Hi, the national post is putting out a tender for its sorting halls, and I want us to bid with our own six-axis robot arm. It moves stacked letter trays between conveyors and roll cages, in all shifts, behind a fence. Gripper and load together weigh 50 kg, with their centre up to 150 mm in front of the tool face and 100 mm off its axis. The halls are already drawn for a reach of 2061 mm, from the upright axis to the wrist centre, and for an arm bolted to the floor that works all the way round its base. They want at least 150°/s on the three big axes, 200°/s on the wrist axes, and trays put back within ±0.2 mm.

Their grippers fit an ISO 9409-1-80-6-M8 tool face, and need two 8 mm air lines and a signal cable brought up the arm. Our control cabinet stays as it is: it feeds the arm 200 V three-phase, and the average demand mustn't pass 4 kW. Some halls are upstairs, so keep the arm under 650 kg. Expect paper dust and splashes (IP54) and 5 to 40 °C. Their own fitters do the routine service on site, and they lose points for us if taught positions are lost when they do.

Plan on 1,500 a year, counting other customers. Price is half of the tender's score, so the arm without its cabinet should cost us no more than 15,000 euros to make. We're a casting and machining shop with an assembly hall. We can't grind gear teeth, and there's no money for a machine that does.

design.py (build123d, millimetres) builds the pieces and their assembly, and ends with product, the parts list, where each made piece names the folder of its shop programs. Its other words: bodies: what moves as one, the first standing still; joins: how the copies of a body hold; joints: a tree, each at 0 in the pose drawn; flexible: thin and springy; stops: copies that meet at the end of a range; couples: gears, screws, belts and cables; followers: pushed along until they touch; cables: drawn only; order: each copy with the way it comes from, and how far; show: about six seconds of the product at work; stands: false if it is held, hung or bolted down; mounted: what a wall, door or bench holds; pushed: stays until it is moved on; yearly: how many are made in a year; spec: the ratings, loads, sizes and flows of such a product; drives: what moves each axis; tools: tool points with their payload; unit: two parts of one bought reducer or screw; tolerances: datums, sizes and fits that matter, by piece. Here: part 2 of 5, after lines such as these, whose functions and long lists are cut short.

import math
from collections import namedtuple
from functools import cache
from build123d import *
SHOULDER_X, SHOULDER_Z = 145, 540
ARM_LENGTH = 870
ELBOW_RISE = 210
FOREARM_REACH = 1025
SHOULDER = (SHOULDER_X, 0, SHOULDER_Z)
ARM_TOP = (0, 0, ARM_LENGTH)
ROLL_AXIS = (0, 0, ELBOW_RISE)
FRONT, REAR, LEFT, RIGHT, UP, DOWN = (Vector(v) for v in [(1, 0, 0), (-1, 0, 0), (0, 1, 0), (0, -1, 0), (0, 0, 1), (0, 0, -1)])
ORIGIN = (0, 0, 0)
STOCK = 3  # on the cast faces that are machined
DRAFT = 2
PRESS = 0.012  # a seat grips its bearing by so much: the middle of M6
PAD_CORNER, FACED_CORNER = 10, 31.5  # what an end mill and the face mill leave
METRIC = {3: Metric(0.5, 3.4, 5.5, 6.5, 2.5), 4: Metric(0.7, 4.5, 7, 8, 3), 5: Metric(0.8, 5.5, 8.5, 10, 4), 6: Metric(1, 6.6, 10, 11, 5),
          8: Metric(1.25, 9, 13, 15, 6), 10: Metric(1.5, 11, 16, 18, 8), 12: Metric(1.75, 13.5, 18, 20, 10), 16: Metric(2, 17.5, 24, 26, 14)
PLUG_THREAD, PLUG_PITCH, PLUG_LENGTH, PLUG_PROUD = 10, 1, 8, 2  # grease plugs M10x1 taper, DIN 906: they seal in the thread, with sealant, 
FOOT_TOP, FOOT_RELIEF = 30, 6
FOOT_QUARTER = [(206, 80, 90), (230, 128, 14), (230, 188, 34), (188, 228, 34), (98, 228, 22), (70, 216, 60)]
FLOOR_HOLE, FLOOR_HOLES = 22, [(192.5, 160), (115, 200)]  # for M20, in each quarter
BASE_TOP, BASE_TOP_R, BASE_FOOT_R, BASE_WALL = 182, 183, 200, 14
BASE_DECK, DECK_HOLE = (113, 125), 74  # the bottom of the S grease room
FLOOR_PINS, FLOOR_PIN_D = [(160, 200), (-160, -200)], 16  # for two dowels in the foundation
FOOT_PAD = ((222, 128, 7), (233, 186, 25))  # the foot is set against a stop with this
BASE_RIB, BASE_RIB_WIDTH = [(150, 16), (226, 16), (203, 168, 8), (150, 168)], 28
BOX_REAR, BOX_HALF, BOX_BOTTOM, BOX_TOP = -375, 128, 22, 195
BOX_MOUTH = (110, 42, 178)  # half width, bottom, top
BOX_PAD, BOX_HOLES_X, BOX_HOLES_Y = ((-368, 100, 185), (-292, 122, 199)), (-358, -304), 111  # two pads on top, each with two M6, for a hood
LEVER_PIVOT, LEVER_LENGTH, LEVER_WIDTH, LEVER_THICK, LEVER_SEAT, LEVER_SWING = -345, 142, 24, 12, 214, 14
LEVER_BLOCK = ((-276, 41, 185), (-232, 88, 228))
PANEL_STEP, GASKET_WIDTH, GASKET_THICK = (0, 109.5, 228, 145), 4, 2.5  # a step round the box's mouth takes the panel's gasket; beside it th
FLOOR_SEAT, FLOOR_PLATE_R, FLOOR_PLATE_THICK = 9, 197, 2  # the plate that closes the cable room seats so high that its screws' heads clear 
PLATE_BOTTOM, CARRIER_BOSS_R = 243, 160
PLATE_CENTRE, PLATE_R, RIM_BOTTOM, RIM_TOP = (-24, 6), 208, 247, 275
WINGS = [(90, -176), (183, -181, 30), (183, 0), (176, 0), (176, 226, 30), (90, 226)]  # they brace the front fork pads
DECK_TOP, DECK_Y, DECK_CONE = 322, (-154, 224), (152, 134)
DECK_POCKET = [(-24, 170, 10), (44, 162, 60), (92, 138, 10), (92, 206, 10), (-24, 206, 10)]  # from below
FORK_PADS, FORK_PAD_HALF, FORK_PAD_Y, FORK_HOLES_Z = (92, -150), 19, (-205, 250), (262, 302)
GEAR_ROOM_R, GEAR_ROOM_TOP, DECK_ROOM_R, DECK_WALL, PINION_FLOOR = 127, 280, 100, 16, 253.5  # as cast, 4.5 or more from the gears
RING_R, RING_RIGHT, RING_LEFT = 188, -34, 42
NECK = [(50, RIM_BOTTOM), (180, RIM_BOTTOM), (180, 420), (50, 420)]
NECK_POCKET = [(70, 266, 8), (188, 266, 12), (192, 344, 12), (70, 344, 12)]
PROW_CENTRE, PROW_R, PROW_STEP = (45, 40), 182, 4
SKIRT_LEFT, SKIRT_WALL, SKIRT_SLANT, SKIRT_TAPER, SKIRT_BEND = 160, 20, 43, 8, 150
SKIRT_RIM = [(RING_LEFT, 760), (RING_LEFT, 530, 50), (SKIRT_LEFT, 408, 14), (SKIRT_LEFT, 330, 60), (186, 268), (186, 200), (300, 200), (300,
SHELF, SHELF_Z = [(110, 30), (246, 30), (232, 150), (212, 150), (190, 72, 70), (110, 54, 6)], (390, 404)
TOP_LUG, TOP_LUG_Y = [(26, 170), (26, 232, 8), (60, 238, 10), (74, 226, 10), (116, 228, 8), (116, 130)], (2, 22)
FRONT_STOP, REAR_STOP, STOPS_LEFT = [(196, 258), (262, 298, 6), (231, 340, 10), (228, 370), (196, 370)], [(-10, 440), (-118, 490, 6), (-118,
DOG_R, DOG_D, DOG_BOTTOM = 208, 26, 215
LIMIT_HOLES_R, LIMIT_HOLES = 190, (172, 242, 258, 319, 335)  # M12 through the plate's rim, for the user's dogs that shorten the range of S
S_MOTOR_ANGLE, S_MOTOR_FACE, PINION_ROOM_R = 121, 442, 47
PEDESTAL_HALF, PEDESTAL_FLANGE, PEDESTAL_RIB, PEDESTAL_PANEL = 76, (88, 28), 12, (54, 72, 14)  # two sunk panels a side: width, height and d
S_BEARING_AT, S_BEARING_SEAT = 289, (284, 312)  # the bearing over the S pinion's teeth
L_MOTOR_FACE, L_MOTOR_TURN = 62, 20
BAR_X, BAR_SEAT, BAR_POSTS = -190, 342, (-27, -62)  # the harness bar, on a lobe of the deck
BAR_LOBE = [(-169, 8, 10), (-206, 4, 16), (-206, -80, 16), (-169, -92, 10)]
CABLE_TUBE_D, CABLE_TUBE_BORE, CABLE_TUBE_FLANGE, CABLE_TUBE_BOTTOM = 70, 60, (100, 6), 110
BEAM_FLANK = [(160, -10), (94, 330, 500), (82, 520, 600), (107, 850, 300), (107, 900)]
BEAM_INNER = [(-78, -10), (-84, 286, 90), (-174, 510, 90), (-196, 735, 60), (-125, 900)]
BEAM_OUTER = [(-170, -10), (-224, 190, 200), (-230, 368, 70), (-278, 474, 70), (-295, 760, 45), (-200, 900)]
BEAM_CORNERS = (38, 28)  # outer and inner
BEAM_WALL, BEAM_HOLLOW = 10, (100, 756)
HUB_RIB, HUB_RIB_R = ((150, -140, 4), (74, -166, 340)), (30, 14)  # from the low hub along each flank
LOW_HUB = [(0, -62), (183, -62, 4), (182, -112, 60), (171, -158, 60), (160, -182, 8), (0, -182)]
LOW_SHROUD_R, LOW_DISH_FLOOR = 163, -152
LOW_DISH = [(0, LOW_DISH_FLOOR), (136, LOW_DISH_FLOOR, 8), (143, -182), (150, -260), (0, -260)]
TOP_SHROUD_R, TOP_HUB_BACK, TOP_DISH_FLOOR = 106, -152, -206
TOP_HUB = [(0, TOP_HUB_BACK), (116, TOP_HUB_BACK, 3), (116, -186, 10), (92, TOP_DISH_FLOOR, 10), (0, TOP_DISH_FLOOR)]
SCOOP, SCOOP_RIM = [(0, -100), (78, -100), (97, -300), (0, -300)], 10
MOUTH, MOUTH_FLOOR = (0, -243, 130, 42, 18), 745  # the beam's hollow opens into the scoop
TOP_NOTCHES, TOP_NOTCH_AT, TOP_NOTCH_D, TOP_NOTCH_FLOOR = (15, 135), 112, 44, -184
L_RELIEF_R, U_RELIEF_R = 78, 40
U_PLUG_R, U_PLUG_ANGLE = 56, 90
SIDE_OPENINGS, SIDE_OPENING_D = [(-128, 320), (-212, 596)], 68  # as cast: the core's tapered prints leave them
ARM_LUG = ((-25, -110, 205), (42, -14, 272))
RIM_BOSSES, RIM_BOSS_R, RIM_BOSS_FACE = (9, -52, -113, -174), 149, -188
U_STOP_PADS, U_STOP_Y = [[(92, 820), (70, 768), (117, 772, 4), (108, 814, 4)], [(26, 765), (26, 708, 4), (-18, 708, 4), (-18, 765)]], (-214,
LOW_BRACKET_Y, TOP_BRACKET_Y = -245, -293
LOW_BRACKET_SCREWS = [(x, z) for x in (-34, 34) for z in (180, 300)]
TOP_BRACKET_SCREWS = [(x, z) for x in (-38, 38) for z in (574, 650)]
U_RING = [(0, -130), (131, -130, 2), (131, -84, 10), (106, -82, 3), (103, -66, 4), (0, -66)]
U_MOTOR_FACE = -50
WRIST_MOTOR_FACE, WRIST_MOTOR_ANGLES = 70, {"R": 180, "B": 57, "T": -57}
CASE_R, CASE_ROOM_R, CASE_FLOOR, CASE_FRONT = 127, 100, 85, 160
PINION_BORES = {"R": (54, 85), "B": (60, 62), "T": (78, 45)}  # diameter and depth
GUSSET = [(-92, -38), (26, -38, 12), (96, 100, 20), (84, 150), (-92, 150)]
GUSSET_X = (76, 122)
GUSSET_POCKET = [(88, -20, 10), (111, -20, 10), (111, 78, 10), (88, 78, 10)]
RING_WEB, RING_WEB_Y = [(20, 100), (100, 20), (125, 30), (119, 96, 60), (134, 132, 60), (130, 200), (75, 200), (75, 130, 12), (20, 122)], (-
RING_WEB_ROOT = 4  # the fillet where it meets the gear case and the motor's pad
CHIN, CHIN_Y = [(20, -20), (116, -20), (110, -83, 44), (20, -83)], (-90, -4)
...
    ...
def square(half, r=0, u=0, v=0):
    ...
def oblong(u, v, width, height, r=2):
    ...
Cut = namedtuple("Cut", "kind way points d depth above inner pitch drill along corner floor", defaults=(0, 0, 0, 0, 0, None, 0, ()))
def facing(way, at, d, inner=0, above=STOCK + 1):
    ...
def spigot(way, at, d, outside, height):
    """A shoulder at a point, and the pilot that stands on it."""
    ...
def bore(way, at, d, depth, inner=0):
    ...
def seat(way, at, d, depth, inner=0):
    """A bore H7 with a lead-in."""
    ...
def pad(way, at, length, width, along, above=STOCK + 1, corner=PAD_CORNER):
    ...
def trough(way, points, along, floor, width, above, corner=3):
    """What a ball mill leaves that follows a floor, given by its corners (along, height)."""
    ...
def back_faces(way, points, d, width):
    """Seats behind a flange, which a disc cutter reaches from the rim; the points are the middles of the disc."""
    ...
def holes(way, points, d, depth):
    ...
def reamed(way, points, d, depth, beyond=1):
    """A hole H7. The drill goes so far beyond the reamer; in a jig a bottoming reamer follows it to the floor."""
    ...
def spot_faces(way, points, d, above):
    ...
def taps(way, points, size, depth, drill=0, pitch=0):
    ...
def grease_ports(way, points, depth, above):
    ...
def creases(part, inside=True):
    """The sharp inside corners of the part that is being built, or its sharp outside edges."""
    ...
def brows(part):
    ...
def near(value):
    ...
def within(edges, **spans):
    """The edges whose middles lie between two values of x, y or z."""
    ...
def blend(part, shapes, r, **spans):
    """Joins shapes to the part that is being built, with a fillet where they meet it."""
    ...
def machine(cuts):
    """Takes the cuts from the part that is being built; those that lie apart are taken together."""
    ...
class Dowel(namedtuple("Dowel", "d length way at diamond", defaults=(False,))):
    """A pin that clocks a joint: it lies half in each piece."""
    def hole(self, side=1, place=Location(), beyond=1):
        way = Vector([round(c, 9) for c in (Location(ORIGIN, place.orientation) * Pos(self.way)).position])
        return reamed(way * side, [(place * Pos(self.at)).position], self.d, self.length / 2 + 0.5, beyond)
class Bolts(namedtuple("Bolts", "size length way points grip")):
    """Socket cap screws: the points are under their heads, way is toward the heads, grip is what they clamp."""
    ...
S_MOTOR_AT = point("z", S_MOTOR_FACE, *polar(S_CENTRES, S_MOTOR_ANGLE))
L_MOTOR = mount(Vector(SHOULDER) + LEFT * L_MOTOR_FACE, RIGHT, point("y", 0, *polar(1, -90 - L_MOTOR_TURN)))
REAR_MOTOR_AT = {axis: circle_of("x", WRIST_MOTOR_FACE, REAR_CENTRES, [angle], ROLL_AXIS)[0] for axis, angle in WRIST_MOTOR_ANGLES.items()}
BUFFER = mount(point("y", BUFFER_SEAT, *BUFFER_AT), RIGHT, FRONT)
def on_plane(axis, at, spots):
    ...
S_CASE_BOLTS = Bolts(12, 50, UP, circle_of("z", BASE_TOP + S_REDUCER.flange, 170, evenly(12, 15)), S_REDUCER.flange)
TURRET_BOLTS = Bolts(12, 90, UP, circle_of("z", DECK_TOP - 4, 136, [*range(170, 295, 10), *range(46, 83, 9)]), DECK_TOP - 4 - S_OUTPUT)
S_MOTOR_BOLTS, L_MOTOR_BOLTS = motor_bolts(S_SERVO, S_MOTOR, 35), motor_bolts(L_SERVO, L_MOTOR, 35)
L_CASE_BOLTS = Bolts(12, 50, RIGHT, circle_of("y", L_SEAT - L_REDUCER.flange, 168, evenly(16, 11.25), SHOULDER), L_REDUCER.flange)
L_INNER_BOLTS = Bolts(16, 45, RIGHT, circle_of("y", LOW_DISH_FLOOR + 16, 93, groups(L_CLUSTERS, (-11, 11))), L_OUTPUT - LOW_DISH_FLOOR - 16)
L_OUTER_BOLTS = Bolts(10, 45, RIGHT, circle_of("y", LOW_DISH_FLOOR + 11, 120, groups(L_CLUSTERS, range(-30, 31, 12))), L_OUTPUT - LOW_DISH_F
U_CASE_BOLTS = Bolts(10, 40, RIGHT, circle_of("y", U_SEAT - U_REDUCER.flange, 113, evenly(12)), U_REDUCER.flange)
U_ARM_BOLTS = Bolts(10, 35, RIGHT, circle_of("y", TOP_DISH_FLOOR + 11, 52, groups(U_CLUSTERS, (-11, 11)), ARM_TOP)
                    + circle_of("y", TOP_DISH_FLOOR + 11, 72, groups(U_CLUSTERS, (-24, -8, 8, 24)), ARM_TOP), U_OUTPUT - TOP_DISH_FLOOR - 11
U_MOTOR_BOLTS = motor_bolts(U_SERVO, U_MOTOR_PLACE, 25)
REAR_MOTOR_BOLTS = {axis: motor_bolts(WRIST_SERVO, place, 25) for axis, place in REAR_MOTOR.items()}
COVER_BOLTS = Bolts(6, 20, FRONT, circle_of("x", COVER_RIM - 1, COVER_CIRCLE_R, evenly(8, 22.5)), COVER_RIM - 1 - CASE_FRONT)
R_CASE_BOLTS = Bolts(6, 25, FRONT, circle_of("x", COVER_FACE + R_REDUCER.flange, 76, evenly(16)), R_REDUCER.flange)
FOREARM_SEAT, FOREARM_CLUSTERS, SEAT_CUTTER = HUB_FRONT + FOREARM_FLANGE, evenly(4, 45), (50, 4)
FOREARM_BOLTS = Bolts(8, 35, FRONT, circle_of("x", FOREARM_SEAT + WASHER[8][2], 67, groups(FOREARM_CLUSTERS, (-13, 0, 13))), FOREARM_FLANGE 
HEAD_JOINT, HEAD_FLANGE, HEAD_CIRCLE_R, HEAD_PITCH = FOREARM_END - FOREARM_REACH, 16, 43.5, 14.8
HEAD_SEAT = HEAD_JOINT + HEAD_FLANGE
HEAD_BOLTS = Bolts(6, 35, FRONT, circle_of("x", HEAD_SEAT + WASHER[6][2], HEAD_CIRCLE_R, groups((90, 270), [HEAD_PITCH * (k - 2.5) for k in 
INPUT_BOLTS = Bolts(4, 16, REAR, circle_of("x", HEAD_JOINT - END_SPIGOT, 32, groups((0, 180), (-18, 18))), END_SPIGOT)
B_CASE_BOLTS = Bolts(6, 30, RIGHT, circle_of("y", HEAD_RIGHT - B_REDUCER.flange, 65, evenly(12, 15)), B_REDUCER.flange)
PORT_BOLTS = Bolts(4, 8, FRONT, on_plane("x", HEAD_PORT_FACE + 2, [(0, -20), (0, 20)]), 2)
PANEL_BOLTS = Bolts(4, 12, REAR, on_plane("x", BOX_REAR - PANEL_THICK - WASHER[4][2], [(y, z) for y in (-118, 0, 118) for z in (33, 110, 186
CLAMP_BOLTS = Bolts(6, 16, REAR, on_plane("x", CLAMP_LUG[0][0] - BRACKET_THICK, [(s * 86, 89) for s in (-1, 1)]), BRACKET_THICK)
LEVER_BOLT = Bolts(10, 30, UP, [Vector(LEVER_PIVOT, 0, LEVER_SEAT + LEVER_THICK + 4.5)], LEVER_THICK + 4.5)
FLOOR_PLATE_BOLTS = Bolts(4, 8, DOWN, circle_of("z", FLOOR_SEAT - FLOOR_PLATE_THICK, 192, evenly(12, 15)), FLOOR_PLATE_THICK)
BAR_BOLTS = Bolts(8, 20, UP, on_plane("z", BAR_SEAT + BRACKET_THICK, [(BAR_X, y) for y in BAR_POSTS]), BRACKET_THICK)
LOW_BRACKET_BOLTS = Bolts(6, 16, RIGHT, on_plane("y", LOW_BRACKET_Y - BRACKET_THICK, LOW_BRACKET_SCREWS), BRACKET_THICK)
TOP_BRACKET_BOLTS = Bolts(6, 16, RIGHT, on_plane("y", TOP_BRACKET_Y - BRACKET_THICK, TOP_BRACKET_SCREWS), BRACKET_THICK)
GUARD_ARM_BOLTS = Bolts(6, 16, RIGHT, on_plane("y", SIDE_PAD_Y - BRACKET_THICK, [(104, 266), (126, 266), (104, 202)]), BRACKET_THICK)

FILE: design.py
GUIDE_BOLTS = Bolts(6, 16, RIGHT, on_plane("y", SIDE_PAD_Y - BRACKET_THICK, [(86, 294), (108, 294)]), BRACKET_THICK)
USER_BRACKET_BOLTS = Bolts(6, 16, LEFT, on_plane("y", LEFT_PAD_Y + GUARD_THICK, [(108, 185), (108, 235)]), GUARD_THICK)
POST_BOLTS = Bolts(8, 16, UP, on_plane("z", POST_TOP, [(x, s * POST_HOLES_Y) for x in POST_HOLES_X for s in (-1, 1)]), 0)
RIB_BOLT = Bolts(5, 8, UP, [Vector(RIB_PAD[0] + 10, 0, RIB_PAD[2])], 0)
T_PAD_BOLT = Bolts(5, 8, UP, [Vector(sum(T_PAD_X) / 2, 22, T_PAD_TOP)], 0)
R_ZERO_SEAT, B_ZERO_SEAT, T_ZERO_SEAT = 87, -48, -68
R_ZERO_BOLTS = Bolts(5, 14, UP, on_plane("z", R_ZERO_SEAT + 6, [(222, -12), (222, 12)]), 6)
B_ZERO_BOLTS = Bolts(4, 45, REAR, on_plane("x", B_ZERO_SEAT - 38, [(66, -8), (66, 8)]), 38)
T_ZERO_BOLTS = Bolts(5, 20, RIGHT, on_plane("y", T_ZERO_SEAT - 10, [(119, -18), (119, -4)]), 10)
S_PINION_BOLT = Bolts(8, 35, UP, [Vector(0, 0, S_SERVO.shaft_length + 20)], 20)
REAR_PINION_BOLT = Bolts(6, 20, UP, [Vector(0, 0, WRIST_SERVO.shaft_length + 8)], 8)

COVER_DOWEL = Dowel(6, 12, FRONT, circle_of("x", CASE_FRONT, COVER_CIRCLE_R, [225])[0], diamond=True)
FOREARM_DOWEL = Dowel(8, 20, FRONT, Vector(HUB_FRONT, 0, 67), diamond=True)
HEAD_DOWEL = Dowel(4, 12, REAR, Vector(HEAD_JOINT, 43, 0))

# Grease plugs: the way out, and where each one seats. Each room has an inlet and an outlet: S, L, U, the gear case with R, and the wrist with B and T.
S_PLUG = (UP, [Vector(20, -85, DECK_TOP)])
S_INLET = (LEFT, [Vector(0, 192, BASE_DECK[1] + 6)])  # under the reducer
L_PLUG = (LEFT, circle_of("y", RING_LEFT, 138, (60, 105), SHOULDER))
L_DISH_PLUG = (RIGHT, circle_of("y", LOW_DISH_FLOOR + 4, 62, [-83]))
U_DISH_PLUG = (RIGHT, circle_of("y", TOP_DISH_FLOOR + 4, U_PLUG_R, [U_PLUG_ANGLE], ARM_TOP))
CASE_PLUG = (UP, [Vector(116, 0, ELBOW_RISE + CASE_R - 2)])
GEAR_COVER_PLUG = (LEFT, [Vector(IDLER_AT / 2, GEAR_BOX_OUTER, 0)])
U_PLUG = (LEFT, [Vector(0, U_RING[-1][1], -86)])
CASE_DRAIN = (DOWN, [Vector(145, 0, ELBOW_RISE - CASE_R - 3)])
HEAD_PLUG, T_PLUG = (UP, [Vector(0, 0, HEAD_CHANNEL[1] + 0.5)]), (UP, [Vector(sum(T_PAD_X) / 2, 0, T_PAD_TOP - 2)])
T_CARRIER_PLUG = (FRONT, [Vector(T_OUTPUT, 0, 0)])  # through its hole an anvil backs the T input shaft while its gear goes on


# ================================================================ castings: the skin, the cored room, the cuts, and the piece
def base_drum():
    with BuildPart() as drum:
        add(spun("z", [(0, 8), (BASE_FOOT_R, 8), (BASE_TOP_R, BASE_TOP + STOCK), (0, BASE_TOP + STOCK)]))
        rib = slab("y", -BASE_RIB_WIDTH / 2, BASE_RIB_WIDTH / 2, BASE_RIB, 5)
        blend(drum, [Rot(0, 0, a) * rib for a in evenly(4, 45)], 5)
    return drum.part


@cache
def base_skin():
    with BuildPart() as skin:
        extrude(across("z", FOOT_TOP) * outline(above_and_below(both_sides(FOOT_QUARTER))), FOOT_TOP + STOCK, dir=DOWN, taper=DRAFT)
        fillet(skin.faces().sort_by(Axis.Z)[-1].edges(), 3)
        blend(skin, base_drum(), 3)
        box = [(-BOX_HALF + 1, BOX_BOTTOM), (BOX_HALF - 1, BOX_BOTTOM), (BOX_HALF, FOOT_TOP), (BOX_HALF - 4, BOX_TOP, 5), (4 - BOX_HALF, BOX_TOP, 5), (-BOX_HALF, FOOT_TOP)]
        extrude(across("x", BOX_REAR - STOCK) * outline(box), STOCK - BOX_REAR - 128, dir=FRONT)
        (x0, y0, z0), (x1, y1, z1) = LEVER_BLOCK
        blend(skin, [block((x0, s * y0, z0), (x1, s * y1, z1)) for s in (-1, 1)], 2)
        (x0, y0, z0), (x1, y1, z1) = BOX_PAD
        add([block((x0, s * y0, z0), (x1, s * y1, z1), 2) for s in (-1, 1)])
        blend(skin, boss((LEVER_PIVOT, 0, LEVER_SEAT + STOCK), UP, 34, 30), 4)
        add([boss(S_INLET[1][0], LEFT, 22, 10), boss((*S_ZERO_AT, S_ZERO_BOSS), UP, 24, 30), block(*FOOT_PAD, 2)])
        for way in (FRONT, LEFT):  # the foot stands on its four corners
            add(Plane((0, 0, 0), way, UP) * slab("x", -250, 250, [(-112, -8), (112, -8), (92, FOOT_RELIEF, 6), (-92, FOOT_RELIEF, 6)]), mode=Mode.SUBTRACT)
    return skin.part


@cache
def base_room():
    half, bottom, top = BOX_MOUTH
    throat, (under, over), inner = S_REDUCER.pilot_d / 2 - STOCK, BASE_DECK, BASE_TOP_R - BASE_WALL
    with BuildPart() as room:
        add(spun("z", [(0, -30), (BASE_FOOT_R - BASE_WALL, -30), (BASE_FOOT_R - BASE_WALL, 8), (inner + 5, under, 12), (DECK_HOLE / 2, under), (DECK_HOLE / 2, over),
                       (inner, over, 3), (inner, over + 10, 3), (throat, over + 19, 6), (throat, BASE_TOP + 30), (0, BASE_TOP + 30)]))
        add(slab("y", -half, half, [(BOX_REAR - 30, bottom), (-110, bottom - 8), (-110, under - 1), (-190, under - 1), (-230, top), (BOX_REAR - 30, top)], 8))
        (x0, y0, z0), (x1, y1, z1) = CLAMP_LUG
        add([block((x0, s * y0, z0), (x1, s * y1, z1)) for s in (-1, 1)], mode=Mode.SUBTRACT)
    return room.part

BASE_CUTS = [
    pad(DOWN, ORIGIN, 472, 472, FRONT),
    bore(DOWN, ORIGIN, 2 * FLOOR_PLATE_R + 2, FLOOR_SEAT, 2 * (BASE_FOOT_R - BASE_WALL)),
    *FLOOR_PLATE_BOLTS.tapped(),
    pad(REAR, (BOX_REAR, 0, 109), 2 * BOX_HALF + 24, 200, LEFT),
    pad(REAR, (BOX_REAR + GASKET_THICK, *PANEL_STEP[:2]), *PANEL_STEP[2:], LEFT),
    holes(DOWN, on_plane("z", 0, [(a * x, b * y) for x, y in FLOOR_HOLES for a in (-1, 1) for b in (-1, 1)]), FLOOR_HOLE, FOOT_TOP + 1),
    facing(UP, (0, 0, BASE_TOP), 374, 280, BOX_TOP - BASE_TOP + 1),
    seat(UP, (0, 0, BASE_TOP), S_REDUCER.pilot_d, S_REDUCER.pilot, S_REDUCER.pilot_d - 2 * STOCK),
    seat(UP, (0, 0, BASE_DECK[1]), DECK_SEAL.outside, DECK_SEAL.width + 0.5, DECK_HOLE),
    *S_CASE_BOLTS.tapped(),
    taps(*S_INLET, PLUG_THREAD, PLUG_LENGTH + 2, 27, PLUG_PITCH),
    reamed(DOWN, on_plane("z", 0, FLOOR_PINS), FLOOR_PIN_D, 20),
    reamed(UP, [Vector(*S_ZERO_AT, S_ZERO_BOSS)], ZERO_PIN["S"], 15),
    facing(UP, (LEVER_PIVOT, 0, LEVER_SEAT), 44),
    *LEVER_BOLT.tapped(),
    taps(UP, on_plane("z", BOX_PAD[1][2], [(x, s * BOX_HOLES_Y) for x in BOX_HOLES_X for s in (-1, 1)]), 6, 10),
    *PANEL_BOLTS.tapped(), *CLAMP_BOLTS.tapped()]


def make_base():
    with BuildPart() as base:
        add(base_skin())
        add(base_room(), mode=Mode.SUBTRACT)
        machine(BASE_CUTS)
    return base.part


def skirt(wall=0):
    """The skirt and the prow as one solid, or with a wall the room in them."""
    r, start, end = RING_R - wall, RING_LEFT if wall else RING_RIGHT, SKIRT_LEFT + 30
    knee = RING_LEFT + SKIRT_BEND * math.tan(math.radians(SKIRT_TAPER / 2))
    side = [(r + 1.5, start)] if wall else [(r, start), (r, knee, SKIRT_BEND)]
    radial = point("y", 0, *polar(1, -SKIRT_SLANT))
    profile = Plane(SHOULDER, radial, radial.cross(LEFT)) * outline([(0, start), *side, (r - (end - knee) * math.tan(math.radians(SKIRT_TAPER)), end), (0, end)])
    with BuildPart() as body:
        revolve(profile, Axis(SHOULDER, RIGHT), 90 + SKIRT_SLANT)
        extrude(profile, 220, dir=point("y", 0, *polar(1, -SKIRT_SLANT - 90)))
        add(rod((*PROW_CENTRE, 200), UP, 2 * (PROW_R - wall), 200) & block((60, start, 0), (300, end, 500), 0))
        add(block((60 if wall else 120, start, RIM_BOTTOM - wall), (400, end, 800), 0), mode=Mode.INTERSECT)
        fillet(within(creases(body), x=(150, 300), z=(280, 400)), 30 + wall)
        if wall:
            add(block((0, start, RIM_BOTTOM - wall), (100, end, 800), 0))
            add(block((0, start, 420), (160, end, 800), 0))
            fillet(within(brows(body), x=(190, 400), y=near(start)), 10)
    return body.part


def turret_tower():
    """The ring of the L reducer on its neck, with the skirt, the stops and the motor's pad."""
    with BuildPart() as tower:
        with BuildSketch(across("y", RING_RIGHT)) as side:
            with Locations((SHOULDER_X, SHOULDER_Z)):
                Circle(RING_R)
            add(outline(NECK))
            fillet(side.vertices().filter_by_position(Axis.X, *near(NECK[0][0])).sort_by(Axis.Y)[-1], 40)
        extrude(amount=RING_LEFT - RING_RIGHT, dir=LEFT)
        add(skirt().cut(skirt(SKIRT_WALL)).cut(slab("x", 0, 400, SKIRT_RIM)))
        for profile, left, root in zip((FRONT_STOP, REAR_STOP), STOPS_LEFT, (7, 6)):
            stop = slab("y", RING_RIGHT, left, profile)
            blend(tower, stop.fillet(3, stop.faces().sort_by(Axis.Y)[-1].edges()), root)
        for y, above, r in [(RING_RIGHT, RIM_BOTTOM + 3, 3), (RING_LEFT, SHOULDER_Z + 60, 4), (SKIRT_LEFT, RIM_BOTTOM + 3, 3)]:
            fillet(within(brows(tower), y=near(y), z=(above, 800)), r)
        blend(tower, L_MOTOR * slab("z", -STOCK, L_MOTOR_FACE - RING_LEFT + 10, square(L_SERVO.flange / 2 + 4, 26), 2), 10)
        blend(tower, slab("y", *TOP_LUG_Y, TOP_LUG, 3, SHOULDER), 6)
        blend(tower, slab("z", *SHELF_Z, SHELF, 4), 4)
    return tower.part


def pedestal():
    """The ribbed box under the S motor."""
    (half, thick), (width, height, depth) = PEDESTAL_FLANGE, PEDESTAL_PANEL
    under = S_MOTOR_FACE - thick
    with BuildPart() as box:
        add(slab("z", DECK_TOP - 10, under + 4, square(PEDESTAL_HALF, 10)))
        flange = slab("z", under, S_MOTOR_FACE + STOCK, square(half, 20))
        blend(box, flange.fillet(3, flange.faces().sort_by(Axis.Z)[0].edges()), 4)
        panels = [slab("x", PEDESTAL_HALF - depth, PEDESTAL_HALF + 10, oblong(s * (PEDESTAL_RIB + width) / 2, (DECK_TOP + under) / 2 + 2, width, height, 8), 5) for s in (-1, 1)]
        add([Rot(0, 0, a) * panel for a in evenly(4) for panel in panels], mode=Mode.SUBTRACT)
        fillet(within(brows(box), z=(DECK_TOP, under - 4)), 2.5)
    return Pos(S_MOTOR_AT.X, S_MOTOR_AT.Y) * box.part


def turret_deck():
    """The raised deck over the gear room; its corners run out into the four pads for the fork brackets."""
    (front, rear), (right, left), half = FORK_PADS, DECK_Y, FORK_PAD_HALF
    right_end, left_end = FORK_PAD_Y[0] - STOCK, FORK_PAD_Y[1] + STOCK
    plan = [(front + half, right_end), (front + half, left_end), (front - half, left_end), (front - half, left, 10), (rear + half, left, 10), (rear + half, left_end), (rear - half, left_end),
            *BAR_LOBE, (rear - half, right_end), (rear + half, right_end), (rear + half, right, 10), (front - half, right, 10), (front - half, right_end)]
    with BuildPart() as deck:
        add(slab("z", RIM_BOTTOM, DECK_TOP, plan))
        blend(deck, spun("z", [(0, RIM_TOP - 3), (DECK_CONE[0], RIM_TOP - 3), (DECK_CONE[1], DECK_TOP), (0, DECK_TOP)]), 14, z=(RIM_TOP + 5, DECK_TOP))
        fillet(within(brows(deck), y=(right_end + 1, left_end - 1), z=near(DECK_TOP)), 4)
    return deck.part


@cache
def turret_skin():
    with BuildPart() as skin:
        with BuildSketch(Plane.XY.offset(RIM_BOTTOM)) as plan:
            for centre, r in [(PLATE_CENTRE, PLATE_R), (PROW_CENTRE, PROW_R - PROW_STEP)]:
                with Locations(centre):
                    Circle(r)
            add(outline(WINGS))
            fillet(plan.vertices().filter_by_position(Axis.X, *near(WINGS[2][0])).sort_by(Axis.Y)[-1], 80)
            fillet(plan.vertices().filter_by_position(Axis.X, *near(WINGS[3][0])).sort_by(Axis.Y)[0], 40)
        extrude(amount=RIM_TOP - RIM_BOTTOM)
        fillet(skin.faces().sort_by(Axis.Z)[-1].edges(), 5)
        blend(skin, turret_deck(), 8)
        blend(skin, pedestal(), 6)
        blend(skin, turret_tower(), 8)
        blend(skin, [boss((BAR_X, y, BAR_SEAT + STOCK), UP, 20, 30) for y in BAR_POSTS], 3)
        add(spun("z", [(0, PLATE_BOTTOM), (CARRIER_BOSS_R, PLATE_BOTTOM, 2), (CARRIER_BOSS_R + 2, RIM_BOTTOM + 1), (0, RIM_BOTTOM + 1)]))
        add(boss((DOG_R, 0, DOG_BOTTOM), DOWN, DOG_D, RIM_BOTTOM + 2 - DOG_BOTTOM))
        add(slab("z", PLATE_BOTTOM - 10, DECK_TOP - DECK_WALL, DECK_POCKET, 6), mode=Mode.SUBTRACT)
    return skin.part


L_RECESS_D, S_CORED_D = L_REDUCER.flange_d + 2, B6011.outside - 4


@cache
def turret_room():
    """The gear room over the S reducer, the pinion's well, the room of the L reducer, and the hollow of the neck."""
    foot, below, r = Vector(S_MOTOR_AT.X, S_MOTOR_AT.Y, 0), PLATE_BOTTOM - 40, L_REDUCER.pilot_d / 2 - STOCK
    (low, high), recess = S_BEARING_SEAT, L_RECESS_D / 2 - STOCK
    with BuildPart() as room:
        add(spun("z", [(0, below), (GEAR_ROOM_R, below), (GEAR_ROOM_R, GEAR_ROOM_TOP, 3), (DECK_ROOM_R + 1, GEAR_ROOM_TOP + 3, 3), (DECK_ROOM_R, DECK_TOP - DECK_WALL, 3),
                       (CABLE_TUBE_D / 2 - STOCK, DECK_TOP - DECK_WALL), (CABLE_TUBE_D / 2 - STOCK, DECK_TOP + 25), (0, DECK_TOP + 25)]))
        add(spun("z", [(0, PINION_FLOOR), (PINION_ROOM_R, PINION_FLOOR, 2), (PINION_ROOM_R, low - 3), (S_CORED_D / 2, low + 1), (S_CORED_D / 2, high - 6),
                       (PINION_ROOM_R, high + 2), (PINION_ROOM_R, S_MOTOR_FACE + 30), (0, S_MOTOR_FACE + 30)], foot))
        add(slab("y", -15, 24, NECK_POCKET, 6))
        back = L_SEAT + L_REDUCER.pilot + 2
        add(spun("y", [(0, RING_RIGHT - 30), (recess, RING_RIGHT - 30), (recess, L_SEAT - STOCK), (r, L_SEAT - STOCK), (r, back), (40, back), (40, L_MOTOR_FACE + 30), (0, L_MOTOR_FACE + 30)], SHOULDER))
    return room.part


L_SEAT_AT, L_BACK_WALL = Vector(SHOULDER) + LEFT * L_SEAT, L_MOTOR_FACE - L_SEAT - L_REDUCER.pilot - 2
TOP_LUG_HOLES = [*circle_of("y", TOP_LUG_Y[1], L_ZERO_R, [90 - L_ZERO_ANGLE], SHOULDER), Vector(SHOULDER) + point("y", TOP_LUG_Y[1], 98, 210)]
L_CASE_OPEN, L_CASE_BLIND = (L_CASE_BOLTS._replace(points=p) for p in (L_CASE_BOLTS.points[:13], L_CASE_BOLTS.points[13:]))  # the last three end in the skirt
TURRET_CUTS = [
    seat(DOWN, (0, 0, PLATE_BOTTOM), S_REDUCER.carrier_d, REGISTER, 2 * GEAR_ROOM_R),
    seat(DOWN, (0, 0, DECK_TOP - DECK_WALL - 1), CABLE_TUBE_D, DECK_WALL + 2, CABLE_TUBE_D - 2 * STOCK),
    *TURRET_BOLTS.from_below(),
    taps(DOWN, circle_of("z", RIM_BOTTOM, LIMIT_HOLES_R, LIMIT_HOLES), 12, 24, RIM_TOP - RIM_BOTTOM + 4),
    spot_faces(UP, TURRET_BOLTS.points, METRIC[12].seat, 6),
    pad(UP, S_MOTOR_AT, 2 * PEDESTAL_FLANGE[0] + 8, 2 * PEDESTAL_FLANGE[0] + 8, FRONT, corner=FACED_CORNER),
    seat(UP, S_MOTOR_AT, S_SERVO.spigot, MOTOR_SPIGOT + 1, 2 * PINION_ROOM_R),
    Cut("deep", UP, [Vector(S_MOTOR_AT.X, S_MOTOR_AT.Y, S_BEARING_SEAT[1])], B6011.outside, S_BEARING_SEAT[1] - S_BEARING_SEAT[0] + 2, 0, S_CORED_D),
    reamed(DOWN, [Vector(*S_ZERO_AT, RIM_BOTTOM)], ZERO_PIN["S"], RIM_TOP - RIM_BOTTOM + 1),
    *S_MOTOR_BOLTS.tapped(),
    *[facing(UP, (BAR_X, y, BAR_SEAT), 30) for y in BAR_POSTS],
    *BAR_BOLTS.tapped(),
    taps(*S_PLUG, PLUG_THREAD, PLUG_LENGTH + 2, 17, PLUG_PITCH),
    facing(RIGHT, L_SEAT_AT, L_RECESS_D - 2 * STOCK - 1, L_REDUCER.pilot_d - 2 * STOCK - 2),
    bore(RIGHT, Vector(SHOULDER) + LEFT * RING_RIGHT, L_RECESS_D, L_SEAT - RING_RIGHT, L_RECESS_D - 2 * STOCK),
    seat(RIGHT, L_SEAT_AT, L_REDUCER.pilot_d, L_REDUCER.pilot + 1, L_REDUCER.pilot_d - 2 * STOCK),
    *L_CASE_OPEN.tapped(RING_LEFT - L_SEAT), *L_CASE_BLIND.tapped(),
    facing(LEFT, L_MOTOR.position, 250, 70),
    seat(LEFT, L_MOTOR.position, L_SERVO.spigot, MOTOR_SPIGOT + 1, 80),
    *L_MOTOR_BOLTS.tapped(L_BACK_WALL),
    taps(*L_PLUG, PLUG_THREAD, PLUG_LENGTH + 2, 17, PLUG_PITCH),
    reamed(LEFT, TOP_LUG_HOLES[:1], ZERO_PIN["L"], 21), holes(LEFT, TOP_LUG_HOLES[1:], 10, 21),
    *[pad(way, Vector(x, y, (RIM_BOTTOM + DECK_TOP) / 2), 90, 48, UP) for way, y in zip((RIGHT, LEFT), FORK_PAD_Y) for x in FORK_PADS],
    *[taps(way, on_plane("y", y, [(x, z) for x in FORK_PADS for z in FORK_HOLES_Z]), 12, 20) for way, y in zip((RIGHT, LEFT), FORK_PAD_Y)]]


def make_turret():
    with BuildPart() as turret:
        add(turret_skin())
        add(turret_room(), mode=Mode.SUBTRACT)
        machine(TURRET_CUTS)
    return turret.part


def beam(wall=0):
    """The lower arm's beam, or with a wall the room in it."""
    flank, inner, outer = ([(u + s * wall, *rest) for u, *rest in side] for s, side in [(-1, BEAM_FLANK), (-1, BEAM_INNER), (1, BEAM_OUTER)])
    with BuildPart() as body:
        add(slab("y", -320, -40, both_sides(flank)))
        add(slab("x", -200, 200, inner + outer[::-1]), mode=Mode.INTERSECT)
        for span, r in zip([(-400, -150), (-110, 0)], BEAM_CORNERS):
            fillet(within(brows(body), y=span, z=(0, 150)), r - wall)
    return body.part


U_ZERO_ON_ARM = Vector(ARM_TOP) + point("y", U_STOP_Y[1], *U_ZERO_AT)
BRACKET_BOSSES = on_plane("y", LOW_BRACKET_Y, LOW_BRACKET_SCREWS) + on_plane("y", TOP_BRACKET_Y, TOP_BRACKET_SCREWS)


@cache
def arm_skin():
    (root, tip), (thick, thin) = map(Vector, HUB_RIB), HUB_RIB_R
    run = tip - root
    rib = mount(root, run, run.cross(LEFT)) * spun("z", [(0, 0), (thick, 0, thick - 2), (thin, run.length), (0, run.length)])
    with BuildPart() as skin:
        add(beam())
        add(spun("y", SCOOP, ARM_TOP), mode=Mode.SUBTRACT)
        fillet(within(brows(skin), y=(-400, -250), z=(MOUTH_FLOOR, ARM_LENGTH)), SCOOP_RIM)
        add(block((-200, TOP_HUB_BACK - 5, 700), (200, 0, 1000), 0), mode=Mode.SUBTRACT)
        blend(skin, spun("y", TOP_HUB, ARM_TOP), 6)
        blend(skin, spun("y", LOW_HUB), 24)
        blend(skin, [rib, rib.mirror(Plane.YZ)], 18)
        add(slab("z", MOUTH_FLOOR, ARM_LENGTH - 10, oblong(*MOUTH)), mode=Mode.SUBTRACT)
        fillet(within(brows(skin), y=(-280, -215), z=(MOUTH_FLOOR + 15, ARM_LENGTH - 10)), 6)
        blend(skin, block(*ARM_LUG, 5), 8)
        for corners in U_STOP_PADS:
            blend(skin, slab("y", *U_STOP_Y, corners, 3), 4)
        add([boss(p, LEFT, TOP_NOTCH_D, 60, 4) for p in circle_of("y", TOP_NOTCH_FLOOR, TOP_NOTCH_AT, TOP_NOTCHES, ARM_TOP)], mode=Mode.SUBTRACT)
        add([boss(p, RIGHT, 20, 34) for p in circle_of("y", RIM_BOSS_FACE, RIM_BOSS_R, RIM_BOSSES)])
        blend(skin, [boss(p + RIGHT * STOCK, RIGHT, 18, 34) for p in BRACKET_BOSSES], 3)
    return skin.part


@cache
def arm_room():
    """The hollow of the beam opens into the dish and the scoop, and through two round openings on the inner side."""
    with BuildPart() as room:
        add(beam(BEAM_WALL) & slab("z", *BEAM_HOLLOW, square(400)))
        add(spun("y", [(0, -20), (LOW_SHROUD_R + 12, -20), (LOW_SHROUD_R + 12, L_OUTPUT - 14), (LOW_SHROUD_R - 18, LOW_DISH_FLOOR - 6), (0, LOW_DISH_FLOOR - 6)]), mode=Mode.SUBTRACT)
        add([boss((0, y, z), RIGHT, SIDE_OPENING_D, 100) for y, z in SIDE_OPENINGS])
        dish = spun("y", LOW_DISH).cut(*[boss(p, RIGHT, 22, 42) for p in circle_of("y", RIM_BOSS_FACE - 2, RIM_BOSS_R, RIM_BOSSES)])
        add(dish)
        add([spun("y", [(0, -30), (r, -30), (r - 1, face + REGISTER, 3), (unit.carrier_d / 2 - STOCK, face + REGISTER), (unit.carrier_d / 2 - 2 * STOCK, face + STOCK),
                        (relief, face + STOCK), (relief - 2, face - 2, 3), (0, face - 2)], at)
             for r, unit, relief, face, at in [(LOW_SHROUD_R, L_REDUCER, L_RELIEF_R, L_OUTPUT, ORIGIN), (TOP_SHROUD_R, U_REDUCER, U_RELIEF_R, U_OUTPUT, ARM_TOP)]])
        add(rod(circle_of("y", U_OUTPUT - 8, U_PLUG_R, [U_PLUG_ANGLE], ARM_TOP)[0], LEFT, 24, 20))  # a grease pocket
    return room.part


ARM_CUTS = [
    seat(LEFT, (0, L_OUTPUT + REGISTER, 0), L_REDUCER.carrier_d, REGISTER, 2 * L_RELIEF_R - 4),
    seat(LEFT, (0, U_OUTPUT + REGISTER, ARM_LENGTH), U_REDUCER.carrier_d, REGISTER, 2 * U_RELIEF_R - 4),
    *L_INNER_BOLTS.clearance(17), *L_OUTER_BOLTS.clearance(12), *U_ARM_BOLTS.clearance(14),
    *grease_ports(*L_DISH_PLUG, 34, 5), *grease_ports(*U_DISH_PLUG, 26, 5),
    *[facing(RIGHT, p, 26) for p in BRACKET_BOSSES],
    *LOW_BRACKET_BOLTS.tapped(), *TOP_BRACKET_BOLTS.tapped(24),
    reamed(LEFT, [Vector(0, ARM_LUG[1][1], L_ZERO_R)], ZERO_PIN["L"], 16, 0), reamed(LEFT, [U_ZERO_ON_ARM], ZERO_PIN["U"], 13, 0),
    taps(RIGHT, circle_of("y", RIM_BOSS_FACE, RIM_BOSS_R, RIM_BOSSES), 6, 10)]


def make_lower_arm():
    with BuildPart() as arm:
        add(arm_skin())
        add(arm_room(), mode=Mode.SUBTRACT)
        machine(ARM_CUTS)
    return arm.part


def top_frame():
    (rear, rear_end), (front, front_end) = POSTS_X
    top, below = POST_TOP + STOCK, POST_FOOT - 10
    window = [(rear_end, REAR_POST_INNER, 5), (front, REAR_POST_INNER, 5), (front, FRONT_POST_INNER), (front_end + 10, FRONT_POST_INNER)]
    with BuildPart() as frame:
        add(slab("y", -POST_OUTER, POST_OUTER, [(rear, POST_FOOT), (rear, BRIDGE_BOTTOM - 12, 6), (BRIDGE_REAR, BRIDGE_BOTTOM, 4), (BRIDGE_REAR, top), (front_end, top), (front_end, POST_FOOT)]))
        add(slab("y", -90, 90, [(rear_end, below), (rear_end, RAIL_BOTTOM, 5), (front, RAIL_BOTTOM, 5), (front, below)]), mode=Mode.SUBTRACT)
        add(slab("x", 0, rear_end + 6, both_sides([(REAR_POST_INNER, below), (REAR_POST_INNER, BRIDGE_BOTTOM + 2, 8)])), mode=Mode.SUBTRACT)
        add(slab("z", below, top + 4, above_and_below(window)), mode=Mode.SUBTRACT)
        fillet(within(brows(frame), z=(POST_FOOT + 1, top - 1)), 2)
    return frame.part


def motor_pad(axis):
    at = REAR_MOTOR_AT[axis]
    return slab("x", WRIST_MOTOR_FACE - STOCK, WRIST_MOTOR_FACE + 22, square(WRIST_SERVO.flange / 2 + 1, 10, at.Y, at.Z), 2)


def elbow_ring():
    """The ring of the U reducer, with its lugs and the web that leads up to the gear case and the R motor's pad."""
    with BuildPart() as housing:
        add(spun("y", U_RING))
        blend(housing, slab("y", *RING_WEB_Y, RING_WEB, 6), 8)
        blend(housing, motor_pad("R"), RING_WEB_ROOT)
        blend(housing, slab("y", -92, -66, U_ZERO_LUG, 3), 3)
        blend(housing, slab("y", -126, -88, U_RING_LUG, 3), 4)
        blend(housing, slab("y", -72, U_MOTOR_FACE + STOCK, square(U_SERVO.flange / 2 + 3, FACED_CORNER), 2), 4)
    return housing.part

@cache
def elbow_skin():
    chin = slab("y", *CHIN_Y, CHIN)
    with BuildPart() as skin:
        add(spun("x", [(0, WRIST_MOTOR_FACE + 4), (CASE_R - 3, WRIST_MOTOR_FACE + 4, 8), (CASE_R - 2, CASE_FRONT - 22, 6), (CASE_R, CASE_FRONT - 16, 4), (CASE_R, CASE_FRONT + STOCK), (0, CASE_FRONT + STOCK)], ROLL_AXIS))
        blend(skin, slab("x", *GUSSET_X, GUSSET, 8), 8)
        blend(skin, block((96, 100, 172), (120, LEFT_PAD_Y, 248)), 4)
        blend(skin, block((GUSSET_X[1] - 10, -62, 0), (GUSSET_X[1] + 4, -38, 44), 1.5), 2)
        add(elbow_ring())
        add(chin.fillet(26, within(chin.edges(), x=(30, 130), y=near(CHIN_Y[1]), z=(-90, -30))) - block((0, U_MOTOR_FACE, -100), (U_SERVO.flange / 2 + 7, 0, 0), 0))
        add(top_frame())
        add([motor_pad(axis) for axis in "BT"])
        add(slab("x", WRIST_MOTOR_FACE - STOCK, WRIST_MOTOR_FACE + 20, square(40, 10, 10, ELBOW_RISE), 2))
        add(slab("y", -104, -62, [(20, 60), (110, 40), (116, 150), (76, 150), (66, 124, 20), (10, 118)], 4))
        add(boss(point("y", BUFFER_SEAT - STOCK, *BUFFER_AT), RIGHT, STOP_BOSS_D, 42))
        add(slab("y", SIDE_PAD_Y, -70, [(76, 284), (94, 284), (94, 190), (136, 190), (136, 304), (76, 304)], 3))
        add(boss(CASE_DRAIN[1][0], DOWN, 20, 14))
        fillet(within(creases(skin), x=(125, 150), y=(-127, -84), z=(110, 189)), RING_WEB_ROOT)
    return skin.part


@cache
def elbow_room():
    r, back = U_REDUCER.pilot_d / 2 - STOCK, U_SEAT + U_REDUCER.pilot + 2
    with BuildPart() as room:
        add(spun("x", [(0, CASE_FLOOR + STOCK), (40, CASE_FLOOR + STOCK), (44, CASE_FLOOR), (CASE_ROOM_R - 2, CASE_FLOOR, 10), (CASE_ROOM_R, CASE_FRONT + 30), (0, CASE_FRONT + 30)], ROLL_AXIS))
        add(spun("y", [(0, -160), (121, -160), (121, U_SEAT - STOCK), (r, U_SEAT - STOCK), (r, back), (26, back), (26, U_MOTOR_FACE + 25), (0, U_MOTOR_FACE + 25)]))
        add(slab("y", -30, 110, GUSSET_POCKET))
    return room.part


def rear_motor_threads():
    """Those over the gear room pass through its floor."""
    bolts, points = REAR_MOTOR_BOLTS["R"], [p for bolts in REAR_MOTOR_BOLTS.values() for p in bolts.points]
    inner = [p for p in points if math.hypot(p.Y, p.Z - ELBOW_RISE) < REAR_CENTRES]
    return bolts._replace(points=inner).tapped(CASE_FLOOR + 1 - WRIST_MOTOR_FACE) + bolts._replace(points=[p for p in points if p not in inner]).tapped()


ELBOW_CUTS = [
    facing(FRONT, Vector(ROLL_AXIS) + FRONT * CASE_FRONT, 2 * CASE_R + 6, 190),
    seat(FRONT, Vector(ROLL_AXIS) + FRONT * CASE_FRONT, COVER_PILOT_D, REGISTER + 1, 2 * CASE_ROOM_R - 4),
    facing(FRONT, Vector(ROLL_AXIS) + FRONT * (CASE_FLOOR + 1), 88),
    seat(FRONT, Vector(ROLL_AXIS) + FRONT * (CASE_FLOOR + 1), B6002.outside - PRESS, B6002.width),
    bore(FRONT, Vector(ROLL_AXIS) + FRONT * SHAFT_BEARING_AT, 28, SHAFT_BEARING_AT - SHAFT_FROM + 0.5),
    COVER_DOWEL.hole(1, Pos(ROLL_AXIS)),
    *COVER_BOLTS.moved(Pos(ROLL_AXIS)).tapped(),
    pad(REAR, (WRIST_MOTOR_FACE, -20, ELBOW_RISE), 276, 138, LEFT),
    *[pad(REAR, REAR_MOTOR_AT[axis], 138, 138, LEFT) for axis in "BT"],
    seat(REAR, list(REAR_MOTOR_AT.values()), WRIST_SERVO.spigot, MOTOR_SPIGOT + 0.5),
    *[bore(REAR, REAR_MOTOR_AT[axis], *size) for axis, size in PINION_BORES.items()],
    *rear_motor_threads(),
    bore(RIGHT, (0, U_RING[0][1], 0), U_REDUCER.flange_d + 1, U_SEAT - U_RING[0][1], U_REDUCER.pilot_d - 2 * STOCK),
    seat(RIGHT, (0, U_SEAT, 0), U_REDUCER.pilot_d, U_REDUCER.pilot + 1, U_REDUCER.pilot_d - 2 * STOCK),
    *U_CASE_BOLTS.tapped(26),
    facing(RIGHT, BUFFER.position, STOP_BOSS_D + 2),
    reamed(RIGHT, [BUFFER.position], STOP_PIN[0] - STOP_PIN_PRESS, STOP_PIN[1] - BUFFER_LENGTH + 0.5),
    *GUARD_ARM_BOLTS.tapped(), *GUIDE_BOLTS.tapped(),
    pad(LEFT, (0, U_MOTOR_FACE, 0), 140, 140, FRONT, corner=FACED_CORNER),
    seat(LEFT, (0, U_MOTOR_FACE, 0), U_SERVO.spigot, MOTOR_SPIGOT + 1, 52),
    *U_MOTOR_BOLTS.tapped(),
    *USER_BRACKET_BOLTS.tapped(),
    reamed(LEFT, [point("y", -66, *U_ZERO_AT)], ZERO_PIN["U"], 27),
    pad(UP, ((BRIDGE_REAR + POSTS_X[1][1]) / 2, 0, POST_TOP), 2 * POST_OUTER + 10, POSTS_X[1][1] - BRIDGE_REAR + 10, LEFT),
    *POST_BOLTS.tapped(),
    *grease_ports(*CASE_PLUG, 28, 4),
    taps(*CASE_DRAIN, PLUG_THREAD, PLUG_LENGTH + 2, 33, PLUG_PITCH), taps(*U_PLUG, PLUG_THREAD, PLUG_LENGTH + 2, 19, PLUG_PITCH)]


def make_elbow_housing():
    with BuildPart() as elbow:
        add(elbow_skin())
        add(elbow_room(), mode=Mode.SUBTRACT)
        machine(ELBOW_CUTS)
    return elbow.part


@cache
def cover_skin():
    rear = CASE_FRONT - REGISTER - STOCK
    with BuildPart() as skin:
        add(spun("x", [(0, rear), (106, rear), (107, CASE_FRONT - STOCK), (CASE_R, CASE_FRONT - STOCK), (CASE_R - 0.5, COVER_RIM, 2), (108, COVER_RIM + 1, 4), (101, 196, 40),
                       (COVER_NOSE_R + 1, 212, 12), (COVER_NOSE_R, COVER_FACE + STOCK), (0, COVER_FACE + STOCK)]))
        add(slab("y", -19, 19, [(165, 78), (165, 109), (206, 98), (212, R_ZERO_SEAT + STOCK), (COVER_FACE + 1, R_ZERO_SEAT + STOCK), (COVER_FACE + 1, 78)], 2))
        add([slab("z", -16, 16, [(165, s * 90), (165, s * 113), (200, s * 104), (204, s * 90)], 2) for s in (-1, 1)])
    return skin.part


@cache
def cover_room():
    throat = R_REDUCER.pilot_d / 2 - STOCK
    with BuildPart() as room:
        add(spun("x", [(0, 130), (96, 130), (95, 172, 10), (88, 194, 20), (76, 214, 6), (throat, 215, 3), (throat, COVER_FACE + 25), (0, COVER_FACE + 25)]))
        # A lug carries the nose of the R pinion.
        add(slab("x", CASE_FRONT - REGISTER - STOCK, 170, oblong(-REAR_CENTRES - 10, 0, 60, 40, 19)), mode=Mode.SUBTRACT)
    return room.part


R_NOSE_SEAT = Vector(CASE_FRONT - REGISTER, -REAR_CENTRES, 0)
COVER_CUTS = [
    facing(REAR, (CASE_FRONT - REGISTER, 0, 0), 220, 184),
    spigot(REAR, (CASE_FRONT, 0, 0), COVER_PILOT_D, 2 * CASE_R + 6, REGISTER),
    facing(REAR, R_NOSE_SEAT, 48), seat(REAR, R_NOSE_SEAT, B6902.outside, B6902.width + 2),
    reamed(REAR, [COVER_DOWEL.at], COVER_DOWEL.d, COVER_RIM + 2 - CASE_FRONT),
    facing(FRONT, (COVER_FACE, 0, 0), 200, 116),
    seat(FRONT, (COVER_FACE, 0, 0), R_REDUCER.pilot_d, 20, R_REDUCER.pilot_d - 2 * STOCK),
    *R_CASE_BOLTS.tapped(), *COVER_BOLTS.clearance(4),
    pad(UP, (226, 0, R_ZERO_SEAT), 60, 24, LEFT, 6),
    *R_ZERO_BOLTS.tapped()]


def make_gear_case_cover():
    with BuildPart() as cover:
        add(cover_skin())
        add(cover_room(), mode=Mode.SUBTRACT)
        machine(COVER_CUTS)
    return cover.part


@cache
def forearm_skin():
    rear, front, flange = HUB_FRONT - REGISTER - STOCK, FOREARM_END + STOCK, FOREARM_SEAT + STOCK / 2
    with BuildPart() as skin:
        add(spun("x", [(0, rear), (HUB_CAVITY_D / 2 + STOCK, rear), (HUB_CAVITY_D / 2 + STOCK, HUB_FRONT - STOCK), (HUB_R, HUB_FRONT - STOCK), (HUB_R, flange, 1.5), (59, flange, 1),
                       (59, flange + 14, 30), (FOREARM_R, FOREARM_FLARE_END, 300), (FOREARM_R, front), (0, front)]))
        for start, end, top in FOREARM_PADS:
            blend(skin, Solid.make_loft([(across("z", z) * outline([(start - k, -w, r), (end + k / 4, -w, r), (end + k / 4, w, r), (start - k, w, r)])).outer_wire()
                                         for z, k, w, r in [(math.copysign(20, top), 36, 42, 20), (top, 0, 22, 6)]], ruled=True), 5)
        # Four ribs flare out to the flange, with the screws in the scallops between them
        rows = [(flange - 6, HUB_R - 1, 20), (flange + 12, HUB_R - 1.5, 20), (FOREARM_FLARE_END + 12, FOREARM_R - 3, 19)]
        rib = Solid.make_loft([(across("x", x) * outline([(-w - 12, top - 38), (w + 12, top - 38), (w - 3, top - 2, 8), (0, top + 0.5, 40), (3 - w, top - 2, 8)])).outer_wire() for x, top, w in rows], ruled=True)
        add([Rot(a, 0, 0) * rib for a in evenly(4)])
        start, end, top = RIB_PAD
        extrude(across("z", top) * outline(oblong((start + end) / 2, 0, end - start, 20, 5)), 10, dir=DOWN, taper=-10)
    return skin.part


@cache
def forearm_room():
    inner, throat = FOREARM_R - FOREARM_WALL, END_SPIGOT_D / 2 - STOCK
    with BuildPart() as room:
        loft([across("z", z) * outline(above_and_below([(start, half, r), (end, half, r)])) for z, start, end, half, r in PAD_POCKET], ruled=True)
        fillet(room.faces().sort_by(Axis.Z)[0].edges(), PAD_POCKET_ROOT)
        add(spun("x", [(0, HUB_FRONT - 45), (46, HUB_FRONT - 45), (46, HUB_FRONT + 40), (inner, FOREARM_FLARE_END), (inner, FOREARM_END - 50, 20), (throat, FOREARM_END - 26, 8),
                       (throat, FOREARM_END + 40), (0, FOREARM_END + 40)]))
    return room.part


FOREARM_CUTS = [
    facing(REAR, (HUB_FRONT - REGISTER, 0, 0), 122, 84),
    spigot(REAR, (HUB_FRONT, 0, 0), HUB_CAVITY_D, 2 * HUB_R + 6, REGISTER),
    *FOREARM_BOLTS.from_below(), FOREARM_DOWEL.hole(-1),
    back_faces(REAR, circle_of("x", FOREARM_SEAT, 84.25, groups(FOREARM_CLUSTERS, (-11.5, 0, 11.5))), *SEAT_CUTTER),
    facing(FRONT, (FOREARM_END, 0, 0), 2 * FOREARM_R + 6, 46),
    seat(FRONT, (FOREARM_END, 0, 0), END_SPIGOT_D, END_SPIGOT + INPUT_BOLTS.size + 1, END_SPIGOT_D - 2 * STOCK),
    *HEAD_BOLTS.moved(Pos(FOREARM_REACH, 0, 0)).tapped(), HEAD_DOWEL.hole(-1, Pos(FOREARM_REACH, 0, 0)),
    *RIB_BOLT.tapped(), taps(UP, on_plane("z", FOREARM_PADS[0][2], [(580, 0), (618, 0)]), 6, 7), taps(UP, on_plane("z", FOREARM_PADS[1][2], [(798, 0), (836, 0)]), 6, 7)]


def make_forearm():
    with BuildPart() as forearm:
        add(forearm_skin())
        add(forearm_room(), mode=Mode.SUBTRACT)
        machine(FOREARM_CUTS)
    return forearm.part


@cache
def head_skin():
    flange, (half, floor) = HEAD_SEAT + 2, HEAD_CHANNEL
    with BuildPart() as skin:
        add(spun("y", [(0, HEAD_RIGHT - STOCK), (HEAD_FLANGE_R, HEAD_RIGHT - STOCK), (HEAD_FLANGE_R, HEAD_RIGHT + 14, 4), (HEAD_DRUM_R, -36, 12), (HEAD_DRUM_R, HEAD_LEFT + STOCK, HEAD_DRUM_EDGE), (0, HEAD_LEFT + STOCK)]))
        add([slab("x", -70, 70, oblong(0, s * (floor + 20), 2 * half, 40, 4)) for s in (-1, 1)], mode=Mode.SUBTRACT)
        add(spun("x", [(0, HEAD_JOINT - STOCK), (FOREARM_R, HEAD_JOINT - STOCK), (FOREARM_R, flange, 1), (HEAD_NECK_R, flange, 3), (HEAD_NECK_R, 30, 4), (0, 30)]))
        cheeks = spun("x", [(0, flange - 4), (FOREARM_R - 0.5, flange - 4), (FOREARM_R - 0.5, flange + 10, 60), (NECK_CHEEK_R, -70, 60), (NECK_CHEEK_R, -30), (0, -30)])
        add(cheeks & slab("z", -NECK_CHEEK, NECK_CHEEK, square(-HEAD_JOINT)))
        add(boss(B_ZERO_ON_HEAD, LEFT, 18, 20))
    return skin.part


@cache
def head_room():
    """The room of the mitre gears, and the way in for their sleeve."""
    r, throat = HEAD_ROOM_D / 2 - STOCK, INPUT_SLEEVE_D / 2 - STOCK
    with BuildPart() as room:
        add(spun("y", [(0, HEAD_RIGHT - 30), (r, HEAD_RIGHT - 30), (r, HEAD_RIGHT + 9), (throat + 0.5, HEAD_RIGHT + 18), (throat + 0.5, 29), (27, 32), (27, HEAD_LEFT + 30), (0, HEAD_LEFT + 30)]))
        add(spun("x", [(0, HEAD_JOINT - 40), (throat, HEAD_JOINT - 40), (throat, -12), (22, -8), (22, 0), (0, 0)]))
    return room.part


B_ZERO_ON_HEAD, FORK_SEAL_AT = Vector(B_ZERO_AT, HEAD_LEFT, 0), HEAD_LEFT - B6909.width - FORK_SEAL.width - 0.5
NECK_FLAT, NECK_CREST = NECK_CHEEK - 1, NECK_ROOT_R / math.cos(math.radians(NECK_SLOPE))
NECK_KNEE = (NECK_CREST - NECK_FLAT) / math.tan(math.radians(NECK_SLOPE))
NECK_ROOT = [(-FOREARM_R, 0), (-NECK_KNEE, 0, 5), (0, NECK_CREST - NECK_FLAT, NECK_ROOT_R), (NECK_KNEE, 0, 5), (FOREARM_R, 0)]
DRIVER_Y = abs(HEAD_BOLTS.points[0].Y)
HEAD_CUTS = [
    facing(REAR, (HEAD_JOINT, 0, 0), 2 * FOREARM_R + 6, 42),
    seat(REAR, (HEAD_JOINT, 0, 0), INPUT_SLEEVE_D, INPUT_FLANGE_AT - B_MITRE_BACK + 5, INPUT_SLEEVE_D - 2 * STOCK),
    Cut("deep", REAR, [Vector(5 - B_MITRE_BACK, 0, 0)], INPUT_SLEEVE_D, B_MITRE_BACK - 5 - MITRE_ROOM_END, 0, INPUT_SLEEVE_D - 2 * STOCK),
    *[trough(way, [Vector(HEAD_SEAT + 3.5, 0, 0) + way * NECK_FLAT], LEFT, NECK_ROOT, 7, FOREARM_R + 1 - NECK_FLAT) for way in (UP, DOWN)],
    *[trough(way, [Vector(0, s * DRIVER_Y, 0) + way * DRIVER_GROOVE[1] for s in (-1, 1)], FRONT, [(-50, 0), (50, 0)], DRIVER_GROOVE[0], 6) for way in (UP, DOWN)],
    *HEAD_BOLTS.from_below(), HEAD_DOWEL.hole(), *INPUT_BOLTS.tapped(),
    facing(RIGHT, (0, HEAD_RIGHT, 0), 2 * HEAD_FLANGE_R + 6, 62),
    seat(RIGHT, (0, HEAD_RIGHT, 0), HEAD_ROOM_D, B_REDUCER.pilot + 1, HEAD_ROOM_D - 2 * STOCK),
    bore(RIGHT, (0, HEAD_RIGHT + B_REDUCER.pilot + 1, 0), INPUT_SLEEVE_D, -HEAD_RIGHT - B_REDUCER.pilot - 1 - MITRE_ROOM_END, INPUT_SLEEVE_D - 2 * STOCK),
    *B_CASE_BOLTS.tapped(),
    facing(LEFT, (0, HEAD_LEFT, 0), 2 * HEAD_DRUM_R + 6, 46),
    seat(LEFT, (0, HEAD_LEFT, 0), B6909.outside - PRESS, B6909.width, 54),
    seat(LEFT, (0, HEAD_LEFT - B6909.width, 0), FORK_SEAL.outside, FORK_SEAL.width + 0.5, 54),
    reamed(LEFT, [B_ZERO_ON_HEAD], ZERO_PIN["B"], 10),
    pad(FRONT, (HEAD_PORT_FACE, 0, 0), 80, 30, UP, HEAD_DRUM_R + 1 - HEAD_PORT_FACE),
    holes(FRONT, [Vector(HEAD_PORT_FACE, 0, 0)], HEAD_PORT_D, 25),
    *PORT_BOLTS.tapped(),
    *grease_ports(*HEAD_PLUG, 10, 4)]


def make_wrist_head():
    with BuildPart() as head:
        add(head_skin())
        add(head_room(), mode=Mode.SUBTRACT)
        machine(HEAD_CUTS)
    return head.part


def gear_room(start, end, radii):
    """Three overlapping circles round the spur gears of the wrist."""
    with BuildPart() as room:
        for x, r in zip((0, IDLER_AT, LOWER_SHAFT_AT), radii):
            add(rod((x, start, 0), LEFT, 2 * r, end - start))
    return room.part


def yoke():
    (outer, inner), (x, z, _), rim = CHEEK_RING, YOKE_CORNERS[0], GEAR_BOX_RIM + STOCK
    tangent = polar(CHEEK_R, math.degrees(math.atan2(z, x) + math.acos(CHEEK_R / math.hypot(x, z))))
    with BuildPart() as fork:
        with BuildSketch(across("y", outer + 1)):
            Circle(CHEEK_R)
            add(outline(above_and_below([tangent, *YOKE_CORNERS])))
        extrude(amount=-outer - 1, dir=LEFT)
        add(slab("y", 0, rim, GEAR_BOX))
        add(slab("x", -110, 140, above_and_below([(outer, CHEEK_R + 3), *YOKE_FLANK, (rim, YOKE_FLANK[-1][1])])), mode=Mode.INTERSECT)
        add(slab("z", -110, 110, [(-110, inner), *YOKE_FLOOR, (-110, GEAR_BOX_INNER)]), mode=Mode.SUBTRACT)
        fillet(within(brows(fork), y=(outer, -1)) + within(brows(fork), y=(1, GEAR_BOX_RIM)), 4)
    return fork.part
